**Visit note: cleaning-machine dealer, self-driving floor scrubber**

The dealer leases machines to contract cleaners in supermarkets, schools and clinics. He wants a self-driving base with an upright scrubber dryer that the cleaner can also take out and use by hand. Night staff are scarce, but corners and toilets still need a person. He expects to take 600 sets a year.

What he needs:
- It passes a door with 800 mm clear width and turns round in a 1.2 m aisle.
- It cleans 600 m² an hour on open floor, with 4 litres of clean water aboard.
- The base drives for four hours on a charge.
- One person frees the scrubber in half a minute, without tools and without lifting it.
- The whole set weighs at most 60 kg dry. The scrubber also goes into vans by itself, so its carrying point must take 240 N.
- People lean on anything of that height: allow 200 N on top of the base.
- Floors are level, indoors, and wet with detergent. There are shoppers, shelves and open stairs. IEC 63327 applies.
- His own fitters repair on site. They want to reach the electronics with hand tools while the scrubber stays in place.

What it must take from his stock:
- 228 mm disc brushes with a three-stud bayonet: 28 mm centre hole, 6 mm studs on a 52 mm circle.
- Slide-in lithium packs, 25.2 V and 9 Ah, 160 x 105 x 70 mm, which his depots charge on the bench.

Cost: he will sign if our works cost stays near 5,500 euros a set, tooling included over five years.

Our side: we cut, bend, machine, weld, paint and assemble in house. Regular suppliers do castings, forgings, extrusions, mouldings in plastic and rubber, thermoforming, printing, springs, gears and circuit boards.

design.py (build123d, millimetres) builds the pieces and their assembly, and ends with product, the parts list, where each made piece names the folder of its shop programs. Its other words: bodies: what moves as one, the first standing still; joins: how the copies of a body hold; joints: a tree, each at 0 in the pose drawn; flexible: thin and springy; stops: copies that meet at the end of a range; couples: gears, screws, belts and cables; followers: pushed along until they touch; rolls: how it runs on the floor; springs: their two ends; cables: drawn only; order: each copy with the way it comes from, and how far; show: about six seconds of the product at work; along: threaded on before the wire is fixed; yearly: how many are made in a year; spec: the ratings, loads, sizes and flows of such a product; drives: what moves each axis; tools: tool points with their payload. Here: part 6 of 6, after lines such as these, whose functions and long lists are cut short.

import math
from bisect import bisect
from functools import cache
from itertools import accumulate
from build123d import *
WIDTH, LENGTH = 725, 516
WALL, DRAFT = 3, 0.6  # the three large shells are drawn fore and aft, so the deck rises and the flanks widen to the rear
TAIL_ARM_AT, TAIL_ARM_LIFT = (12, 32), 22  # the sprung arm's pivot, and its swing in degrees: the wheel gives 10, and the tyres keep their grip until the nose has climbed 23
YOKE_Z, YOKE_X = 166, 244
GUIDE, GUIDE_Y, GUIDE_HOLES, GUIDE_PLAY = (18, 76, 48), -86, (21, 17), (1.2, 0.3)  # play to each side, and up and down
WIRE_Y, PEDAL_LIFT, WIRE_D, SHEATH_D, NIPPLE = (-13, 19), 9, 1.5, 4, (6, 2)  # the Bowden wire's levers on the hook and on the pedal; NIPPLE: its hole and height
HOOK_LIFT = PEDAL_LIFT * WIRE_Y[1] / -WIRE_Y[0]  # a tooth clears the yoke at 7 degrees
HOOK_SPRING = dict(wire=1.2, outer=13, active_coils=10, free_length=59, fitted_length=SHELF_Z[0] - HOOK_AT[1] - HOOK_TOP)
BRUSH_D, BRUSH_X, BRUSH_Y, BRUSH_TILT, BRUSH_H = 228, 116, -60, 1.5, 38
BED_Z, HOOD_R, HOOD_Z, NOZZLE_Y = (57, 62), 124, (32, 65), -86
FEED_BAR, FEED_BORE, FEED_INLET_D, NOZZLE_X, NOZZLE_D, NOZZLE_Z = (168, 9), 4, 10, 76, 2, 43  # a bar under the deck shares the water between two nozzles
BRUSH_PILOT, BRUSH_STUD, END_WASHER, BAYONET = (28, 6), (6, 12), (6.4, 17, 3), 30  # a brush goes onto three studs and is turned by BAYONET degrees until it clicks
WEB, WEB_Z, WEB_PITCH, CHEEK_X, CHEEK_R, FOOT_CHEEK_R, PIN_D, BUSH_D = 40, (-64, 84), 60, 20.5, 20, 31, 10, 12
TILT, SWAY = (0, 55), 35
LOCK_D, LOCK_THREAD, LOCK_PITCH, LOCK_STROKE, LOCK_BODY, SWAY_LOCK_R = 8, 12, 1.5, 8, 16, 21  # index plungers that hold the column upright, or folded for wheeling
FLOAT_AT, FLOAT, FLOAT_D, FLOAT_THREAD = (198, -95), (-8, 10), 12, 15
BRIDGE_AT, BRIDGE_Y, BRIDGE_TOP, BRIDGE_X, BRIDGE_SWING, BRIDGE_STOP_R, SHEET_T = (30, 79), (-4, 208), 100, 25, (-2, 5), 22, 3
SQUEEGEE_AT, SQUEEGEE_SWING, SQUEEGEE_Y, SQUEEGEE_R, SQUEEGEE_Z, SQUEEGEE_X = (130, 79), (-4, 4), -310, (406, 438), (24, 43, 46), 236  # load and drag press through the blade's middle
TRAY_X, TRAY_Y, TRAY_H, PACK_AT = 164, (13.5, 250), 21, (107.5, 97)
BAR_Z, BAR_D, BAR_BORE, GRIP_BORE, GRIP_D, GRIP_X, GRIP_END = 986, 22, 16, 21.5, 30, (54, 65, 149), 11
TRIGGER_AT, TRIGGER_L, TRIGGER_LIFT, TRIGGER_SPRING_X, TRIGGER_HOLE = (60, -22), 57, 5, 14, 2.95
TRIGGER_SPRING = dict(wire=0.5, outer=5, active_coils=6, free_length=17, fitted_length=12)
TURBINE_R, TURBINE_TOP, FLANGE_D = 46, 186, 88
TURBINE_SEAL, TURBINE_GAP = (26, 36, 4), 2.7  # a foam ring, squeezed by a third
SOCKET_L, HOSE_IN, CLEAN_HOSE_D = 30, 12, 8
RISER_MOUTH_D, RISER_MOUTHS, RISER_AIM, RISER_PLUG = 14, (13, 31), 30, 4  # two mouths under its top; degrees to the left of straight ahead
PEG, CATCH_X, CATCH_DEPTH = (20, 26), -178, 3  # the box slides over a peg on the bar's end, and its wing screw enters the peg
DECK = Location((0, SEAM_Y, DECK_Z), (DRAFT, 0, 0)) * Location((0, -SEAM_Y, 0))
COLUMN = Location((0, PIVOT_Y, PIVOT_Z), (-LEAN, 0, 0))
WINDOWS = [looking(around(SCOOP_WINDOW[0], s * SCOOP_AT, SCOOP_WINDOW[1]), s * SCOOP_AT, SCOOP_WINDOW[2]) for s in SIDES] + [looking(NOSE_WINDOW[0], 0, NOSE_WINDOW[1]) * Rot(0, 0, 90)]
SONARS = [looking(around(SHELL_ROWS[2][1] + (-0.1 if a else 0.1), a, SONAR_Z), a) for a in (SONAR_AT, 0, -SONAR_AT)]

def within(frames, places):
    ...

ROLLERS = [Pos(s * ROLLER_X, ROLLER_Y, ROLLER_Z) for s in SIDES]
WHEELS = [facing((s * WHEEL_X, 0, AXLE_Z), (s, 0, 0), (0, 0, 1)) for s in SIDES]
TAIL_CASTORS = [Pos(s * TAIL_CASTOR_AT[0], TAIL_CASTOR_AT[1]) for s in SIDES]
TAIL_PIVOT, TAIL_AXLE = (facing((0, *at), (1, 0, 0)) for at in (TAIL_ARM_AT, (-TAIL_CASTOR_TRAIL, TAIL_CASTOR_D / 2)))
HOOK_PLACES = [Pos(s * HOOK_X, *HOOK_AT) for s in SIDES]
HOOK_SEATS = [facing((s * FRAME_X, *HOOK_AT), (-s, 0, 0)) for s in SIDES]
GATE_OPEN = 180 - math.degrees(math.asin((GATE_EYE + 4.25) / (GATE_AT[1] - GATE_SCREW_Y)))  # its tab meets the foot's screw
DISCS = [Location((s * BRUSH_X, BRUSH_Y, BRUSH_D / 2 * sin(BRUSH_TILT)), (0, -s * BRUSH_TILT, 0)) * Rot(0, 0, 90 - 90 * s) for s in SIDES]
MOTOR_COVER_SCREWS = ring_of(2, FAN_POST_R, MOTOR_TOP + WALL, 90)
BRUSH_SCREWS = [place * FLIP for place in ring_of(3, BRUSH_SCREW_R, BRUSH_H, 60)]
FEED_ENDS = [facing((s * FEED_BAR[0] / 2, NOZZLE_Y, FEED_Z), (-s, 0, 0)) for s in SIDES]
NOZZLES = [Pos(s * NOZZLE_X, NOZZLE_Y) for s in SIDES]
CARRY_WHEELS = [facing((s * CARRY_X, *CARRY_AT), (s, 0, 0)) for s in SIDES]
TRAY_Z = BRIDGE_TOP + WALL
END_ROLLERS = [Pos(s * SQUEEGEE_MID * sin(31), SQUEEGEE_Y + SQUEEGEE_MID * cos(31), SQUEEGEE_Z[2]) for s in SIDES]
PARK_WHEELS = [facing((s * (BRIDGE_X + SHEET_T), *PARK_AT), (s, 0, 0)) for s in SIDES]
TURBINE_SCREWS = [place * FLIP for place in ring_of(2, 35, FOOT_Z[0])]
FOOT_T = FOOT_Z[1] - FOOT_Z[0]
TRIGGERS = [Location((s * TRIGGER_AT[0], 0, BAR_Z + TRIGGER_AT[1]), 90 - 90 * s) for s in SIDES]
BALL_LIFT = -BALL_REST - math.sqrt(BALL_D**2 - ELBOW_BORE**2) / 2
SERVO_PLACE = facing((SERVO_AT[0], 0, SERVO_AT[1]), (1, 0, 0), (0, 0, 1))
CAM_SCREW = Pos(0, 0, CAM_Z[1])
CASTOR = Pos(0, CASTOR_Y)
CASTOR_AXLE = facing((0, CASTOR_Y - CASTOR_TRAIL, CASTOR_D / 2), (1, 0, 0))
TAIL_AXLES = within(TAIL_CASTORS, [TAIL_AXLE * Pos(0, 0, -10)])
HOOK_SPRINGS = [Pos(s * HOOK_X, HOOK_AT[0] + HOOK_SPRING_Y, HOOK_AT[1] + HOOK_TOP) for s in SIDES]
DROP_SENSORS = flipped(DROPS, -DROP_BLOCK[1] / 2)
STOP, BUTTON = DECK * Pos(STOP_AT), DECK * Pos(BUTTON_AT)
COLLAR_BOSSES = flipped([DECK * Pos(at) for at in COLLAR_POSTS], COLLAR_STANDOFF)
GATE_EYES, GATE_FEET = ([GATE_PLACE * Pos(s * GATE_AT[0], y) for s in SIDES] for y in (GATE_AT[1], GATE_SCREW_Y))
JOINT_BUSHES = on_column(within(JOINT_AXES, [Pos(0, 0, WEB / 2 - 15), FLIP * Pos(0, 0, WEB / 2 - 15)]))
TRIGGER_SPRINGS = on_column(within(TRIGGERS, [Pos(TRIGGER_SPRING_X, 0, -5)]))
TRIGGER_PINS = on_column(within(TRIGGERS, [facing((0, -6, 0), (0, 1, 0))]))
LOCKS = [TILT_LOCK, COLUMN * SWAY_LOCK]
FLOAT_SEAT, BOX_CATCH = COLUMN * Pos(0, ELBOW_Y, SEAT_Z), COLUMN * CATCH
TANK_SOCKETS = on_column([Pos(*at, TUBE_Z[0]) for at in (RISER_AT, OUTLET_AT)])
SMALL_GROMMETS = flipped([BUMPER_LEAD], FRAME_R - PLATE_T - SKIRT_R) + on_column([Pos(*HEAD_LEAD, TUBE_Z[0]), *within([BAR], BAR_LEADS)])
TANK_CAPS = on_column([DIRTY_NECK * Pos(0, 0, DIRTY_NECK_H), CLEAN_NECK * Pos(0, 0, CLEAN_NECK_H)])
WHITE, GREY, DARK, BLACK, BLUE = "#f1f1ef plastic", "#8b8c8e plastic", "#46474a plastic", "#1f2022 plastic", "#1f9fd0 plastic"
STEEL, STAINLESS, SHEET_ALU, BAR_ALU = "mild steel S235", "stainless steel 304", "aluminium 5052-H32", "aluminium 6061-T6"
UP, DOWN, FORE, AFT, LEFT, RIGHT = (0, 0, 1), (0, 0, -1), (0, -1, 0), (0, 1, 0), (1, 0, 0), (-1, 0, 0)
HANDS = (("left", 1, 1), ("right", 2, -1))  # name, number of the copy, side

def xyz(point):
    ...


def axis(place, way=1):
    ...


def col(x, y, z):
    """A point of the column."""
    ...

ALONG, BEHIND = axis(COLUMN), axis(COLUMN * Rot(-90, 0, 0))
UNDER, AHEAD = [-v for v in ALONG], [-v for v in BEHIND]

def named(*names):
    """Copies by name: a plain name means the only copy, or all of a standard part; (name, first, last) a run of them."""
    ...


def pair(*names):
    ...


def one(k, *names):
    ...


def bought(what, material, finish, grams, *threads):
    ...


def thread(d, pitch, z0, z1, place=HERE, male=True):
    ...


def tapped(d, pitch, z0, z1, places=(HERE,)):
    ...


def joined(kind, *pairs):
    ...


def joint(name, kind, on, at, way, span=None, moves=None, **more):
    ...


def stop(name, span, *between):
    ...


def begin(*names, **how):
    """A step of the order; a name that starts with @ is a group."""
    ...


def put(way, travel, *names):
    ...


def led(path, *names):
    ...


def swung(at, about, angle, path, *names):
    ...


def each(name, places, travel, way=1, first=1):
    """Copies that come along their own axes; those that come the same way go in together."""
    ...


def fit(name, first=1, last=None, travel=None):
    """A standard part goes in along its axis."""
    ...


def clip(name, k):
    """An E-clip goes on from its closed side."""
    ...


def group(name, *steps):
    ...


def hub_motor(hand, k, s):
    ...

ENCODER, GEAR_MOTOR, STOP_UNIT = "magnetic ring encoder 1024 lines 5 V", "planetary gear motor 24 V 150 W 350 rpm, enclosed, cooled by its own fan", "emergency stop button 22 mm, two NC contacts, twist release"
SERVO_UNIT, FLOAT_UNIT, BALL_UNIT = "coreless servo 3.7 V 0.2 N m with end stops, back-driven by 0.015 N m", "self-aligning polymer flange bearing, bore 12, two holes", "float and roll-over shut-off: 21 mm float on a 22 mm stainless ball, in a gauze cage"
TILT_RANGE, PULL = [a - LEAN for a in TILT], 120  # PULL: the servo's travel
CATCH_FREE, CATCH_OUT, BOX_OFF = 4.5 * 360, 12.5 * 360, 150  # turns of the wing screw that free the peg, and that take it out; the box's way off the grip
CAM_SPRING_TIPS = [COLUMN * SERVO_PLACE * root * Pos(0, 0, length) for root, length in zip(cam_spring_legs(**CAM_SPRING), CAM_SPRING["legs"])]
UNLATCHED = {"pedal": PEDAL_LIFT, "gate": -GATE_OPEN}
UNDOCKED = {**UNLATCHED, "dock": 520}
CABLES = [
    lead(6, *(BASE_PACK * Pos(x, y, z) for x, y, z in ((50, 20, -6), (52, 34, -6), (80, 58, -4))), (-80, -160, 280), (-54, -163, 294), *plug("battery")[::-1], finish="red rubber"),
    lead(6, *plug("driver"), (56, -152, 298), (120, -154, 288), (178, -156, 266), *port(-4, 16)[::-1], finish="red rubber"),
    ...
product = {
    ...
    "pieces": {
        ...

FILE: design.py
        "Brush motor": bought(GEAR_MOTOR, STEEL, "black paint", 1750, *tapped(4, 0.7, -WALL, -WALL - 10, MOTOR_COVER_SCREWS)),
        "Brush shaft": bought(GEAR_MOTOR, "steel C45", "steel", 60, *tapped(6, 1, BRUSH_H + 0.5, BRUSH_H + 16)),
        "Shaft washer": bought("thick washer DIN 6340 M6", STAINLESS, "stainless steel", 5),
        "Brush screw": bought("shoulder screw ISO 7379 6 x 12, thread M5", STAINLESS, "stainless steel", 6, thread(5, 0.8, 0, -9.5)),
        "Brush": bought("disc brush 228 mm, three-stud bayonet, with water gutter", "PP", "#3d6f9c plastic", 380),
        "Pump": bought("solenoid water pump 24 V 20 W with check valve", "PP", BLACK, 130),
        "Feed plug": bought("blanking plug for a 4 mm hole", "rubber EPDM", BLACK, 0.2),
        "Scrubber controller": bought("motor controller 24 V 60 A, potted, with fuse, soft start, current limit, no-flow trip, and a main contactor fed through a stop loop", "aluminium 6063-T6", "black paint", 290),
        "Turbine": bought("bypass suction turbine 24 V 280 W, wet rated, with its own cooling fan and a thermal cut-out", "PA6-GF30", BLACK, 620, *tapped(5, 0.8, -FOOT_T, -FOOT_T - 8, TURBINE_SCREWS)),
        "Turbine seal": bought("closed-cell EPDM foam ring 26 x 36 x 4, self-adhesive", "foam", BLACK, 0.4),
        "Turbine baffle": bought("closed-cell EPDM foam strip 8 x 12, self-adhesive", "foam", BLACK, 3),
        "Port seal": bought("closed-cell EPDM foam ring 20 x 36 x 5, self-adhesive", "foam", BLACK, 0.7),
        "Float cage": bought(BALL_UNIT, "PP", WHITE, 5),
        "Float ball": bought(BALL_UNIT, "PP", WHITE, 2),
        "Tip ball": bought(BALL_UNIT, "stainless steel 316", "stainless steel", 44),
        "Vent valve": bought("flanged duckbill valve for a 6 mm hole, opens at 10 mbar", "silicone", WHITE, 0.4),
        "Outlet valve": bought("tank outlet check valve, opened by suction, with strainer and 8 mm spigot, weld-in", "HDPE", GREY, 4),
        "Dial": bought("rotary switch 16 mm, three positions, with knob", "ABS", DARK, 18, thread(16, 1, 0, -12)),
        "Trigger pin": bought("grooved pin ISO 8740 3 x 12", STAINLESS, "stainless steel", 0.7),
        "Hall switch": bought("Hall switch 5 V, potted", "PA6", BLACK, 7),
        "Servo": bought(SERVO_UNIT, "ABS", BLACK, 18),
        "Servo shaft": bought(SERVO_UNIT, "brass C360", "brass", 3, *tapped(2, 0.4, -1.5, -7.5, [CAM_SCREW])),
        "Cell": bought("lithium-ion cell 21700, 3.7 V 5 Ah, with protection, thermistor and lead", STEEL, BLUE, 72),
        "Cell pad": bought("foam pad 14 x 14 x 8.5, adhesive on both sides", "foam", BLACK, 0.2),
        "Box switch": bought("latching push switch 10 x 9, 2 A", "PA6", BLACK, 1.5),
        "Charge socket": bought("USB-C panel socket with cap", "PA6", BLACK, 6)},
    "bodies": {
        "frame": named("Chassis plate"),
        **{name: copies for hand, k, s in HANDS for name, copies in {
            f"{hand} wheel": named(*one(k, "Hub drum", "Hub cover", "Tyre", "Rotor", "Encoder ring", "Lip seal"), ("Bearing outer ring", 2 * k - 1, 2 * k), ("Hub screw", 6 * k - 5, 6 * k)),
            f"{hand} tail swivel": named(("Tail castor fork", k)),
            f"{hand} tail arm": named(("Tail castor arm", k)),
            f"{hand} tail wheel": named(("Tail castor wheel", k)),
            f"{hand} side roller": named(*one(k, "Roller core", "Roller tyre")),
            f"{hand} brush": named(*one(k, "Brush shaft", "Brush hub", "Shaft washer", "Shaft screw", "Brush"), ("Brush screw", 3 * k - 2, 3 * k)),
            f"{hand} transport wheel": named(("Transport wheel", k)),
            f"{hand} park wheel": named(("Small roller", k)),
            f"{hand} end roller": named(("Small roller", k + 2)),
            f"{hand} trigger": named(*one(k, "Trigger", "Trigger pin", "Trigger magnet"))}.items()},
        "castor swivel": named("Castor fork"),
        "castor wheel": named("Twin wheel"),
        "pedal": named("Pedal lever", "Pedal tread", "Pedal pad", ("Wire nipple", 2)),
        "hook": named("Hook", "Wire nipple"),
        "gate": named("Gate", "Gate pad"),
        "lock pin": named("Lock pin"),
        "stop head": named("Stop head"),
        "yoke": named("Dock yoke", "Dock socket", ("Dock contact screw", 3, 4), *pair("Float housing", "Float bush"), "Yoke screw"),
        "deck": named("Deck plate", "Deck hood", "Pump", "Feed bar", "Feed screw", ("Feed plug", 1, 2), ("Cheek spacer", 1, 2), "Axle spacer", "Joint pin", "Bridge pin", ("Pin clip", 3), *one(1, "Pin clip", "Bridge stop", "Bridge stop nut", "Lock body"), *one(3, "Bridge stop", "Bridge stop nut"),
                      *pair("Deck cheek", "Float post", "Motor wedge", "Brush motor", "Motor cover", "Wheel spacer", "Transport sleeve", "Joint buffer"),
                      "Hood screw", "Pump screw", "Motor screw", "Motor cover screw", "Float screw", "Float clip", "Transport axle", "Transport nut", "Buffer screw", "Buffer nut"),
        "bridge": named("Bridge", "Battery tray", "Carry plate", "Carry screw", "Scrubber controller", ("Battery", 2, 3), ("Bridge pin", 2), ("Pin clip", 4), "Tray screw", "Tray nut", "Contact screw", *pair("Tray contact", "Small sleeve", "Small roller screw", "Small roller nut")),
        "squeegee": named("Squeegee hanger", "Squeegee body", "Squeegee blade", "Squeegee core", "Hanger screw", "Hanger nut", *one(2, "Bridge stop", "Bridge stop nut"), *((name, 3, 4) for name in ("Small sleeve", "Small roller screw", "Small roller nut"))),
        "web": named("Joint web", ("Joint bush", 1, 4), "Joint stop"),
        "tilt lock": named(("Lock plunger", 1)),
        "sway lock": named(("Lock plunger", 2)),
        "column": named("Foot plate", "Turbine", "Turbine seal", "Turbine baffle", "Tank keeper", "Vent valve", "Turbine housing", "Tube flange", "Column tube", "Tank cradle", "Riser socket", "Valve socket", "Front tank", "Riser", "Port seal", "Drain cap", "Rear tank", "Outlet valve", "Tether", "Filler cap",
                        "Holder", "Head", "Tube plug", "Head ring", "Head cap", "Dial", "Handlebar", "Grip end", "Box peg", "Riser plug", "Port stub", "Float elbow", "Float cage", "Float seal", "Upper float seal", "Tank tongue", "Tank catch", "Catch screw", ("Column post", 1, 4),
                        *pair("Foot cheek", "Hall switch", "Trigger collar", "Grip", "Trigger spring"), *one(2, "Joint pin", "Pin clip", "Panel nut", "Lock body"), ("Grommet", 5, 6), ("Small grommet", 2, 4),
                        "Turbine screw", "Foot screw", "Flange screw", "Tank cradle screw", "Holder screw", "Bar screw", "Cap screw"),
        "float ball": named("Float ball"),
        "tip ball": named("Tip ball"),
        "box": named("Box front", "Box back", "Servo", "Cam spring", "Cell", "Cell pad", "Charge socket", "Box switch", "Handle board", "Handle board screw", "Box lamp", "Tab insert", "Box screw"),
        "box catch": named("Box tab", "Tab screw"),
        "cam": named("Servo shaft", "Cam", "Cam screw")},
    "joins": [
        # MIG fillets on the frame, TIG on the stainless pieces
        *joined("weld", *((name, "Chassis plate") for name in ("Front post", "Bumper rail", "Castor seat")), ("Front post", "Shelf"), ("Column tube", "Tube flange"), ("Pedal tread", "Pedal lever"),
                *((("Drop block", k), "Chassis plate") for k in range(1, 5))),
        *joined("weld", ("Riser", "Front tank"), ("Riser plug", "Riser"), ("Port stub", "Front tank"), ("Outlet valve", "Rear tank"), ("Tank tongue", "Rear tank")),  # hot air, with PE rod
        *(join for _, k, _ in HANDS for join in [
            *joined("weld", (("Side plate", k), "Chassis plate"), (("Roller post", k), "Chassis plate"), *(((name, k), "Shelf") for name in ("Side plate", "Rear post", "Nose lug")),
                    (("Deck cheek", k), "Deck plate"), (("Foot cheek", k), "Foot plate")),
            *joined("press", one(k, "Stator", "Axle"), one(k, "Lip seal", "Hub drum"), (("Bearing outer ring", 2 * k - 1), ("Hub drum", k)), (("Bearing outer ring", 2 * k), ("Hub cover", k)),
                    one(k, "Joint buffer", "Cheek spacer"), (("Grip", k), "Handlebar"), one(k, "Trigger pin", "Trigger"), (("Feed plug", k), "Feed bar")),
            *joined("glue", one(k, "Tyre", "Hub drum"), one(k, "Rotor", "Hub drum"), one(k, "Encoder", "Stator"), one(k, "Encoder ring", "Hub cover"), one(k, "Trigger magnet", "Trigger"), (("Box lamp", k), "Box front"),
                    *(((name, k), "Handlebar") for name in ("Trigger collar", "Hall switch"))),
            *joined("snap", (("Battery", k + 1), "Battery tray"), *((("Brush", k), ("Brush screw", 3 * k - n)) for n in range(3)))]),
        *joined("press", *((seal, seat) for seal in ("Upper float seal", "Float seal") for seat in ("Float elbow", "Port stub"))),
        *joined("press", *((("Joint bush", k), "Joint web") for k in range(1, 5)), *((("Collar insert", k), "Collar") for k in range(1, 4)),  # the knurled inserts are pressed in hot
                *((("Grommet", k), host) for k, host in enumerate(["Shelf"] * 4 + ["Foot plate"] * 2, 1)),
                *((("Small grommet", k), host) for k, host in enumerate(["Bumper rail", "Tube flange", "Handlebar", "Handlebar"], 1)),
                *(one(k, "Screw cap", "Deck screw") for k in range(1, 5)), ("Drain cap", "Front tank"), ("Filler cap", "Rear tank"), ("Tether", "Rear tank"), ("Riser", "Riser socket"), ("Outlet valve", "Valve socket"), ("Vent valve", "Rear tank"),
                ("Squeegee blade", "Squeegee body"), ("Squeegee core", "Squeegee blade"), ("Joint stop", "Joint web"), ("Tab insert", "Box back")),
        *joined("snap", ("Tank tongue", "Tank catch"), ("Float cage", "Float elbow"), *((("Float clip", k), ("Float post", k)) for k in (1, 2)), *((("Pin clip", k + n), (pin, k)) for n, pin in ((0, "Joint pin"), (2, "Bridge pin")) for k in (1, 2))),
        *joined("glue", ("Bumper", "Skirt")),  # reclosable tape: it peels off to reach the skirt's screws
        *joined("glue", ("LED tape", "Upper shell"), ("Light strip", "Upper shell"), ("Pedal pad", "Pedal tread"), ("Port seal", "Column tube"), ("Turbine seal", "Turbine"), ("Turbine baffle", "Turbine"), ("Tube plug", "Column tube"), ("Gate pad", "Gate"),
                ("Riser socket", "Tank cradle"), ("Valve socket", "Tank cradle"), ("Grip end", "Handlebar"), ("Box peg", "Handlebar"), ("Tab screw", "Box tab"), ("Cell pad", "Box back"), ("Cell", "Cell pad"), *((("Sonar", k), "Upper shell") for k in range(1, 4))),
        *joined("rests", ("Hatch", "Upper shell"), ("Service lid", "Upper shell"), ("Tank keeper", "Holder"), ("Battery", "Cradle contact"))],
    "joints": [
        joint("dock", "slide", "frame", (0, GUIDE_Y, YOKE_Z), AFT, (0, UNDOCKED["dock"]), "yoke", comes_out=True, after=UNLATCHED),
        joint("float", "slide", "yoke", (0, FLOAT_AT[1], YOKE_Z), UP, (0, FLOAT[1]), "deck", holds_by="load"),
        # docked, the column leans on the gate; off the base a hand holds it, or the two locks
        joint("tilt", "hinge", "deck", COLUMN, RIGHT, TILT_RANGE, "web", after=UNDOCKED, holds_by="hand"),
        joint("sway", "hinge", "web", col(0, 0, WEB_PITCH), BEHIND, (-SWAY, SWAY), "column", after=UNDOCKED, holds_by="hand"),
        joint("bridge", "hinge", "deck", (0, *BRIDGE_AT), LEFT, BRIDGE_SWING, after={"float": FLOAT[1]}, holds_by="load"),
        joint("squeegee", "hinge", "bridge", (0, *SQUEEGEE_AT), RIGHT, SQUEEGEE_SWING, after={"float": FLOAT[1]}, holds_by="load"),
        *(joint(name, "slide", on, place, axis(place, -1), (0, LOCK_STROKE), after={**UNDOCKED, "tilt": TILT_RANGE[0]}, holds_by=named(*one(k, "Lock plunger", "Lock body")))
          for name, on, place, k in zip(("tilt lock", "sway lock"), ("deck", "column"), LOCKS, (1, 2))),
        joint("castor swivel", "hinge", "frame", CASTOR, UP),
        joint("castor wheel", "hinge", "castor swivel", CASTOR_AXLE, LEFT),
        joint("pedal", "hinge", "frame", HOOK_PLACES[1], RIGHT, (0, PEDAL_LIFT)),
        joint("hook", "hinge", "frame", HOOK_PLACES[0], RIGHT, (0, HOOK_LIFT)),
        joint("lock pin", "slide", "frame", GATE_EYES[1], axis(DECK), (0, 30), loose=True),
        joint("gate", "hinge", "frame", GATE_EYES[0], axis(DECK), (-GATE_OPEN, 0), holds_by="hand"),
        joint("stop head", "slide", "frame", STOP, axis(DECK, -1), (0, 3), holds_by=named("Stop head", "Stop button")),
        joint("float ball", "slide", "column", FLOAT_SEAT, ALONG, (0, BALL_LIFT), holds_by="load"),
        joint("tip ball", "slide", "column", FLOAT_SEAT, ALONG, (0, BALL_LIFT), after={"float ball": BALL_LIFT}, holds_by="load"),
        joint("box", "slide", "column", col(CATCH_X, 0, BAR_Z), RIGHT, (0, BOX_OFF), comes_out=True, after={"box catch": CATCH_FREE}, holds_by=named("Tab screw", "Box peg")),
        joint("box catch", "screw", "box", BOX_CATCH, BEHIND, (0, CATCH_OUT), pitch=0.8, comes_out=True, holds_by=named("Tab screw", "Box peg")),
        joint("servo", "hinge", "box", COLUMN * SERVO_PLACE, RIGHT, (0, PULL), "cam"),
        *(item for hand, k, s in HANDS for item in [
            joint(f"{hand} wheel", "hinge", "frame", WHEELS[k - 1], LEFT),
            joint(f"{hand} tail swivel", "hinge", "frame", TAIL_CASTORS[k - 1], UP),
            joint(f"{hand} tail arm", "hinge", f"{hand} tail swivel", TAIL_CASTORS[k - 1] * TAIL_PIVOT, RIGHT, (0, TAIL_ARM_LIFT), holds_by=named(*one(k, "Tail castor arm", "Tail castor fork"))),
            joint(f"{hand} tail wheel", "hinge", f"{hand} tail arm", TAIL_AXLES[k - 1], LEFT),
            joint(f"{hand} side roller", "hinge", "frame", ROLLERS[k - 1], UP),
            joint(f"{hand} brush", "hinge", "deck", DISCS[k - 1], axis(DISCS[k - 1], -s)),  # the inner edges, which bear on the floor, sweep backward
            joint(f"{hand} transport wheel", "hinge", "deck", CARRY_WHEELS[k - 1], LEFT),
            joint(f"{hand} park wheel", "hinge", "bridge", PARK_WHEELS[k - 1], LEFT),
            joint(f"{hand} end roller", "hinge", "squeegee", END_ROLLERS[k - 1], UP),
            joint(f"{hand} trigger", "hinge", "column", COLUMN * TRIGGERS[k - 1], AHEAD if s > 0 else BEHIND, (0, TRIGGER_LIFT))])],
    "stops": [
        *stop("dock", [0], "Dock yoke", "Dock guide"), *stop("float", FLOAT[1:], "Float post", "Dock yoke"), *stop("box", [0], "Box back", "Box peg"), *stop("box catch", [0], "Tab screw", "Box peg"),
        *stop("float ball", [0], "Float ball", "Tip ball"), *stop("float ball", [BALL_LIFT], "Float ball", "Float elbow"), *stop("tip ball", [0], "Tip ball", "Float cage"), *stop("tip ball", [BALL_LIFT], "Tip ball", "Float ball"),
        *(item for k, end in enumerate(TILT_RANGE, 1) for item in stop("tilt", [end], "Joint web", ("Joint buffer", k))), *stop("sway", (-SWAY, SWAY), "Joint stop", "Foot cheek"),
        *(item for k in (1, 3) for item in stop("bridge", BRIDGE_SWING, "Bridge", ("Bridge stop", k))), *stop("squeegee", SQUEEGEE_SWING, ("Bridge stop", 2), "Bridge"),
        *(item for name, k in (("tilt lock", 1), ("sway lock", 2)) for item in stop(name, [LOCK_STROKE], *one(k, "Lock plunger", "Lock body"))),
        *stop("pedal", (0, PEDAL_LIFT), "Pedal lever", ("Hook stop", 2)), *stop("gate", [-GATE_OPEN], "Gate", ("Gate foot screw", 1)), *stop("stop head", [3], "Stop head", "Stop button"),
        *(item for hand, k, _ in HANDS for item in stop(f"{hand} trigger", [0], *one(k, "Trigger", "Trigger collar")) + stop(f"{hand} trigger", [TRIGGER_LIFT], *one(k, "Trigger", "Grip")))],
    "couples": [{"follows": "hook", "drive": "pedal", "ratio": HOOK_LIFT / PEDAL_LIFT, "cable": True}],
    "followers": [{"joint": "right trigger", "between": named(("Trigger", 2), "Cam"), "toward": -1}],
    "springs": [
        *({"copy": f"Hook spring-{k}", "from": [on, xyz(place)], "to": ["frame", xyz(place * Pos(0, 0, HOOK_SPRING["fitted_length"]))]} for k, on, place in zip((1, 2), ("hook", "pedal"), HOOK_SPRINGS)),
        *({"copy": f"Trigger spring-{k}", "from": [f"{hand} trigger", xyz(place)], "to": ["column", xyz(place * Pos(0, 0, TRIGGER_SPRING["fitted_length"]))]} for (hand, k, _), place in zip(HANDS, TRIGGER_SPRINGS)),
        {"copy": "Cam spring-1", "from": ["box", xyz(CAM_SPRING_TIPS[0])], "to": ["cam", xyz(CAM_SPRING_TIPS[1])]}],
    "rolls": {"along": list(FORE), "wheels": [["left wheel", "Tyre-1"], ["right wheel", "Tyre-2"], ["castor wheel", "Twin wheel-1"], *([f"{hand} tail wheel", f"Tail castor wheel-{k}"] for hand, k, _ in HANDS)]},
    "drives": [
        *({"joint": f"{hand} wheel", "by": named(*one(k, "Stator", "Rotor")), "rated": 5, "peak": 9, "speed": 840} for hand, k, _ in HANDS),
        *({"joint": f"{hand} brush", "by": named(*one(k, "Brush motor", "Brush shaft")), "rated": 4, "peak": 10, "speed": 2100} for hand, k, _ in HANDS),
        {"joint": "servo", "by": named("Servo", "Servo shaft"), "rated": 0.06, "peak": 0.2, "speed": 300}],
    "tools": [{"on": "Tank cradle-1", "at": col(0, 0, 400), "payload_kg": 4}],  # the water
    "cables": CABLES,
    "order": sum([
        begin("Chassis plate"), put(UP, 30, *pair("Side plate", "Roller post"), "Front post", "Bumper rail", "Castor seat", ("Drop block", 1, 4)), put(UP, 30, "Shelf"), put(UP, 30, *pair("Rear post", "Nose lug")), fit("Nose screw"),
        put(UP, 30, *pair("Axle block", "Wire adjuster"), ("Grommet", 1, 4)), each("Small grommet", SMALL_GROMMETS[:1], 10),
        *(hub_motor(hand, k, s) + put((s, 0, 0), 60, f"@{hand} motor") for hand, k, s in HANDS),
        led([(0, 0, 5), (0, 220, 0)], *pair("Tail plate")), fit("Clamp screw"),

        *(put(DOWN, 30, *one(k, "Tail castor plate", "Tail castor fork", "Tail castor arm", "Tail castor wheel")) for _, k, _ in HANDS), fit("Tail castor screw", travel=80),
        put(DOWN, 50, "Castor stem", "Castor fork", "Twin wheel"), fit("Castor nut", travel=20), each("Drop sensor", DROP_SENSORS, 28),
        put(RIGHT, 20, ("Dock guide", 1)), put(LEFT, 20, ("Dock guide", 2)), fit("Guide screw"), fit("Hook stop"), fit("Spring seat"), put(LEFT, 20, "Latch sensor"), put(DOWN, 25, "Yoke sensor"), each("Hook bush", HOOK_SEATS, 15),
        *(group(f"camera {k}", begin(mount), put(axis(WINDOWS[k - 1]), 20, ("Camera", k)), fit("Camera screw", 2 * k - 1, 2 * k)) for k, mount in enumerate([("Camera stand", 1), ("Camera stand", 2), "Nose bracket"], 1)),
        put(UP, 20, "@camera 1"), put(UP, 20, "@camera 2"), put(FORE, 120, "@camera 3"), fit("Bracket screw"), fit("Post screw"), put(AFT, 20, "Dock plug"), fit("Dock contact screw", 1, 2),
        put(UP, 20, "Battery cradle", "Wheel driver", ("Board standoff", 1, 4)), put(UP, 80, "Cradle contact"), fit("Cradle screw"), put(UP, 20, ("Stack standoff", 1, 4), "Power board"), put(UP, 20, "Computer"), fit("Computer screw"), fit("Board screw"),
        put(FORE, 420, "Skirt"), fit("Skirt screw"), fit("Waist screw"), put(FORE, 60, "Bumper"), led([(0, 0, 5), (0, -80, 0)], *pair("Roller spacer")),
        *(put(FORE, 120, *one(k, "Roller sleeve", "Roller core", "Roller tyre")) for _, k, _ in HANDS), fit("Roller screw"), put(UP, 50, "Lidar"), fit("Lidar screw"),
        put(AFT, 190, "Rear cover"), put(AFT, 10, ("Shell washer", 5, 8)), fit("Cover screw"),
        led([(0, 0, -30), (0, 220, 0)], "Left gate post", "Right gate post"), fit("Gate post screw"), put(axis(DECK), 10, *pair("Gate shim")), put(axis(DECK), 10, *pair("Gate foot")), fit("Gate foot screw"), fit("Gate nut", 1, 2),
        group("web", begin("Joint web"), each("Joint bush", JOINT_BUSHES, 20)),
        group("foot", begin("Foot plate"), put(UNDER, 20, *pair("Foot cheek")), put(UNDER, 10, ("Grommet", 5, 6)), put(ALONG, 20, "Turbine"), fit("Turbine screw"), put(ALONG, 10, "Turbine seal"), put(ALONG, 40, "Turbine baffle"),
              put(ALONG, 100, "Turbine housing"), fit("Foot screw"), put(ALONG, 20, ("Column post", 1, 4))),
        group("cradle", begin("Tank cradle"), put(UNDER, 10, "Riser socket", "Valve socket")),
        group("riser", begin("Riser"), put(ALONG, 10, "Riser plug")), group("float", begin("Float elbow"), put(UNDER, 90, "Upper float seal"), put(UNDER, 70, "Float seal"), put(UNDER, 20, "Float cage", "Float ball", "Tip ball")),
        group("front tank", begin("Front tank"), put(UNDER, 550, "@riser"), put(BEHIND, 70, "Port stub"), put(ALONG, 240, "@float")),
        group("rear tank", begin("Rear tank"), put(UNDER, 20, "Outlet valve"), put(ALONG, 10, "Vent valve", "Tank tongue"), *(put(axis(TANK_CAPS[1]), 40, name) for name in ("Tether", "Filler cap"))),
        *(group(f"{hand} trigger", begin(("Trigger collar", k)), put(UNDER, 20, ("Trigger", k)), put(ALONG, 20, ("Trigger magnet", k)), each("Trigger pin", TRIGGER_PINS[k - 1:k], 16, first=k)) for hand, k, _ in HANDS),
        group("head cap", begin("Head cap"), put(ALONG, 30, "Dial"), put(UNDER, 25, ("Panel nut", 2))),
        group("servo", begin("Servo", "Servo shaft"), put(LEFT, 15, "Cam spring"), put(LEFT, 15, "Cam"), fit("Cam screw")),
        group("box front", begin("Box front"), put(BEHIND, 30, "Box lamp"), put(BEHIND, 30, "Handle board"), fit("Handle board screw"), put(BEHIND, 20, "@servo"), put(BEHIND, 20, "Cell", "Box switch"), put(BEHIND, 20, "Charge socket")),
        group("box back", begin("Box back"), fit("Tab insert"), put(AHEAD, 15, "Cell pad")), group("box", begin("@box front"), put(BEHIND, 40, "@box back"), fit("Box screw")),
        group("catch", begin("Box tab"), fit("Tab screw", travel=45)),
        group("column", begin("Tube flange"), put(ALONG, 20, "Column tube"), put(ALONG, 10, ("Small grommet", 2)), put(UNDER, 110, "@foot"), fit("Flange screw"),
              put(ALONG, 850, "@cradle"), fit("Tank cradle screw"), put(AHEAD, 20, "Port seal"), put(BEHIND, 20, "Tank catch"), fit("Catch screw"),
              led([Vector(ALONG) * 26, Vector(ALONG) * 104 + Vector(BEHIND) * 19, Vector(BEHIND) * 100], "@rear tank"), put(ALONG, 850, "@front tank"),
              put(ALONG, 270, "Holder"), fit("Holder screw"), put(ALONG, 200, "Tank keeper"), put(ALONG, 25, "Drain cap"),
              put(ALONG, 130, "Head"), put(ALONG, 70, "Tube plug"), put(LEFT, 230, "Handlebar"), fit("Bar screw", travel=50), put(UNDER, 10, ("Small grommet", 3, 4)),
              put(ALONG, 20, "Head ring"), put(ALONG, 30, "@head cap"), fit("Cap screw"),
              *(put((s, 0, 0), 120, f"@{hand} trigger") + put(ALONG, 30, ("Trigger spring", k)) + sum((put((s, 0, 0), 100, (name, k)) for name in ("Hall switch", "Grip")), []) for hand, k, s in HANDS),
              put(LEFT, 20, "Grip end"), put(RIGHT, 20, "Box peg"), put(RIGHT, BOX_OFF, "@box"), put(BEHIND, 20, "@catch")),
        group("squeegee", begin("Squeegee body"), put(UP, 10, "Squeegee hanger"), fit("Hanger screw"), fit("Hanger nut"),
              *(put(UP, 10, *one(k, "Small sleeve", "Small roller")) for k in (3, 4)), fit("Small roller screw", 3), fit("Small roller nut", 3, travel=25), put(DOWN, 30, "Squeegee blade"), put(DOWN, 45, "Squeegee core")),
        group("tray", begin("Battery tray"), put(UP, 45, *pair("Tray contact")), fit("Contact screw")),
        group("bridge", begin("Bridge"), put(UP, 10, "@tray"), put(UP, 25, "Carry plate"), put(UP, 10, "Scrubber controller"), fit("Tray screw"), fit("Carry screw"), fit("Tray nut"),
              put(DOWN, 50, "@squeegee"), put(LEFT, 70, ("Bridge pin", 2)), clip("Pin clip", 4), fit("Bridge stop", 2, 2), fit("Bridge stop nut", 2, 2),
              *(put((s, 0, 0), 10, *one(k, "Small sleeve", "Small roller")) for _, k, s in HANDS), fit("Small roller screw", 1, 2), fit("Small roller nut", 1, 2)),
        group("yoke", begin("Dock yoke"), *(put(UP, 20, *one(k, "Float housing", "Float bush")) for k in (1, 2)), fit("Yoke screw"), put(UP, 20, "Dock socket"), fit("Dock contact screw", 3)),
        *(group(f"buffer {k}", begin(("Cheek spacer", k)), put(LEFT, 45, ("Joint buffer", k))) for k in (1, 2)),
        *(group(f"{hand} hub", begin(("Brush hub", k)), each("Brush screw", within(DISCS[k - 1:k], BRUSH_SCREWS), 15, first=3 * k - 2)) for hand, k, _ in HANDS),
        group("feed bar", begin("Feed bar"), each("Feed plug", FEED_ENDS, 10, -1)),
        group("scrubber", begin("Deck plate"), put(UP, 20, *pair("Deck cheek")), put(DOWN, 20, "@feed bar"), fit("Feed screw"),
              swung((0, BRUSH_Y - HOOD_R, HOOD_Z[1]), LEFT, 40, [(0, -60, 0), (0, 0, 130)], "Deck hood"), fit("Hood screw"), put(UP, 20, *pair("Float post", "Motor wedge")), fit("Float screw"),
              put(UP, 60, "Pump"), fit("Pump screw"), put(UP, 90, "@buffer 1", "@buffer 2"), fit("Buffer screw"), fit("Buffer nut"),
              put(ALONG, 100, "@web"), put(LEFT, 60, "Joint pin"), clip("Pin clip", 1), put(LEFT, 20, *one(1, "Lock body", "Lock plunger")),
              *(put(axis(DISCS[k - 1]), 50, *one(k, "Brush motor", "Brush shaft")) for _, k, _ in HANDS), fit("Motor screw"),
              each("Motor cover", DISCS, 100), fit("Motor cover screw"), *(put(axis(DISCS[k - 1], -1), 40, f"@{hand} hub") for hand, k, _ in HANDS), each("Shaft washer", DISCS, 20, -1), fit("Shaft screw"),
              *(swung(DISCS[k - 1], axis(DISCS[k - 1]), -s * BAYONET, [Vector(axis(DISCS[k - 1])) * -30], ("Brush", k)) for _, k, s in HANDS),
              put(FORE, 30, "Axle spacer"), put(LEFT, 200, "Transport axle"), each("Wheel spacer", CARRY_WHEELS, 110), *(put((s, 0, 0), 40, *one(k, "Transport sleeve", "Transport wheel")) for _, k, s in HANDS), fit("Transport nut"),
              put(UP, 50, "@yoke"), clip("Float clip", 1), clip("Float clip", 2),
              put(AFT, 60, "@bridge"), put(LEFT, 70, "Bridge pin"), clip("Pin clip", 3), fit("Bridge stop", 1, 1), fit("Bridge stop", 3),
              *(led([(-12 * s, 0, 0), (0, -18.5, 0), (0, 0, 200)], ("Bridge stop nut", k)) for k, s in ((1, -1), (3, 1))),
              put(ALONG, 60, "@column"), led([Vector(BEHIND) * 60, (0, 300, 25)], ("Joint pin", 2)), clip("Pin clip", 2), fit("Joint stop"), put(AHEAD, 20, *one(2, "Lock body", "Lock plunger")),
              *(put((s, 0, 0), 130, ("Battery", k + 1)) for _, k, s in HANDS)),
        put(AFT, UNDOCKED["dock"], "@scrubber"), group("pedal", begin("Pedal lever"), put(UP, 10, "Pedal tread"), put(UP, 10, "Pedal pad"), put(LEFT, 10, ("Wire nipple", 2))),
        group("hook", begin("Hook"), put(RIGHT, 10, "Wire nipple")), led([(-15, 0, 0), (0, 260, 0)], "@hook"), led([(15, 0, 0), (0, 260, 0)], "@pedal"), fit("Hook washer"), fit("Hook screw"), put(RIGHT, 20, ("Hook spring", 1)), put(LEFT, 20, ("Hook spring", 2)),
        group("gate", begin("Gate"), put(FORE, 20, "Gate pad")), put(axis(DECK * Rot(-90, 0, 0)), 160, "@gate"), fit("Gate screw"), led([(0, 0, -36), (0, 120, 0)], ("Gate nut", 3)), put(axis(DECK), 30, "Lock pin"),
        # the upper shell goes on last: with its four screws out it slides forward, past gate, posts and scrubber, and bares the fuses, boards and plugs
        group("collar", begin("Collar"), fit("Collar insert"), each("Collar standoff", COLLAR_BOSSES, 15, 1)),
        group("upper shell", begin("Upper shell"), each("Sonar", SONARS, 20), put((0, -0.6, 0.8), 20, "LED tape"), put((0, -0.6, 0.8), 20, "Light strip"), put(axis(DECK), 40, "Power button", "Stop button", "Stop head"),
              put(axis(DECK, -1), 30, "Panel nut", "Stop nut"), put(axis(DECK), 30, "@collar"), fit("Collar screw")),
        put(FORE, 480, "@upper shell"), put(axis(DECK), 10, ("Shell washer", 1, 4)), fit("Deck screw"), put(axis(DECK), 10, ("Screw cap", 1, 4)), put(UP, 160, "Battery"), put(axis(DECK), 20, "Hatch", "Service lid")], []),
    "show": [
        {"move": {"servo": PULL}, "seconds": 0.4},
        {"move": {"roll": 1000, "left brush": 5000, "right brush": 5000}, "seconds": 2.4, "steady": True},
        {"move": {"servo": 0, **UNLATCHED}, "seconds": 0.8},
        {"move": {"dock": UNDOCKED["dock"]}, "seconds": 1},
        {"move": {"tilt": 15, "sway": 20, "left trigger": TRIGGER_LIFT, "left brush": 6500, "right brush": 6500}, "seconds": 0.7},
        {"move": {"tilt": TILT_RANGE[0], "sway": 0, "left trigger": 0, "box catch": CATCH_FREE, "left brush": 8000, "right brush": 8000}, "seconds": 0.9},
        {"move": {"box": BOX_OFF}, "seconds": 0.5}],
    "spec": {"size": [WIDTH, None, None], "grams": 52000, "volts": 25.2, "run_hours": 4,
             "loads": [{"on": "Carry plate-1", "newtons": 240, "way": list(UP), "at": [0, TRAY_Y[1] - 8, TRAY_Z]}],  # the dry scrubber, lifted by its handle
             "flows": [*({"of": "water", "bar": 0.5, "in": [0, NOZZLE_Y, BED_Z[0] - 2], "out": xyz(nozzle * Pos(0, 0, NOZZLE_Z + 1)), "bore": NOZZLE_D - 0.5} for nozzle in NOZZLES),
                       {"of": "water", "bar": 0.05, "in": xyz(TANK_CAPS[1] * Pos(0, 0, -10)), "out": xyz(TANK_SOCKETS[1] * Pos(0, 0, 2 - SOCKET_L)), "bore": 3.5},
                       {"of": "air", "bar": 0.1, "in": xyz(TANK_SOCKETS[0] * Pos(0, 0, 2 - SOCKET_L)), "out": col(0, 0, TURBINE_TOP - TURBINE_GAP - 4), "open": {"float ball": 0}, "shut": {"float ball": BALL_LIFT}, "bore": RISER_MOUTH_D - 1}]},
}
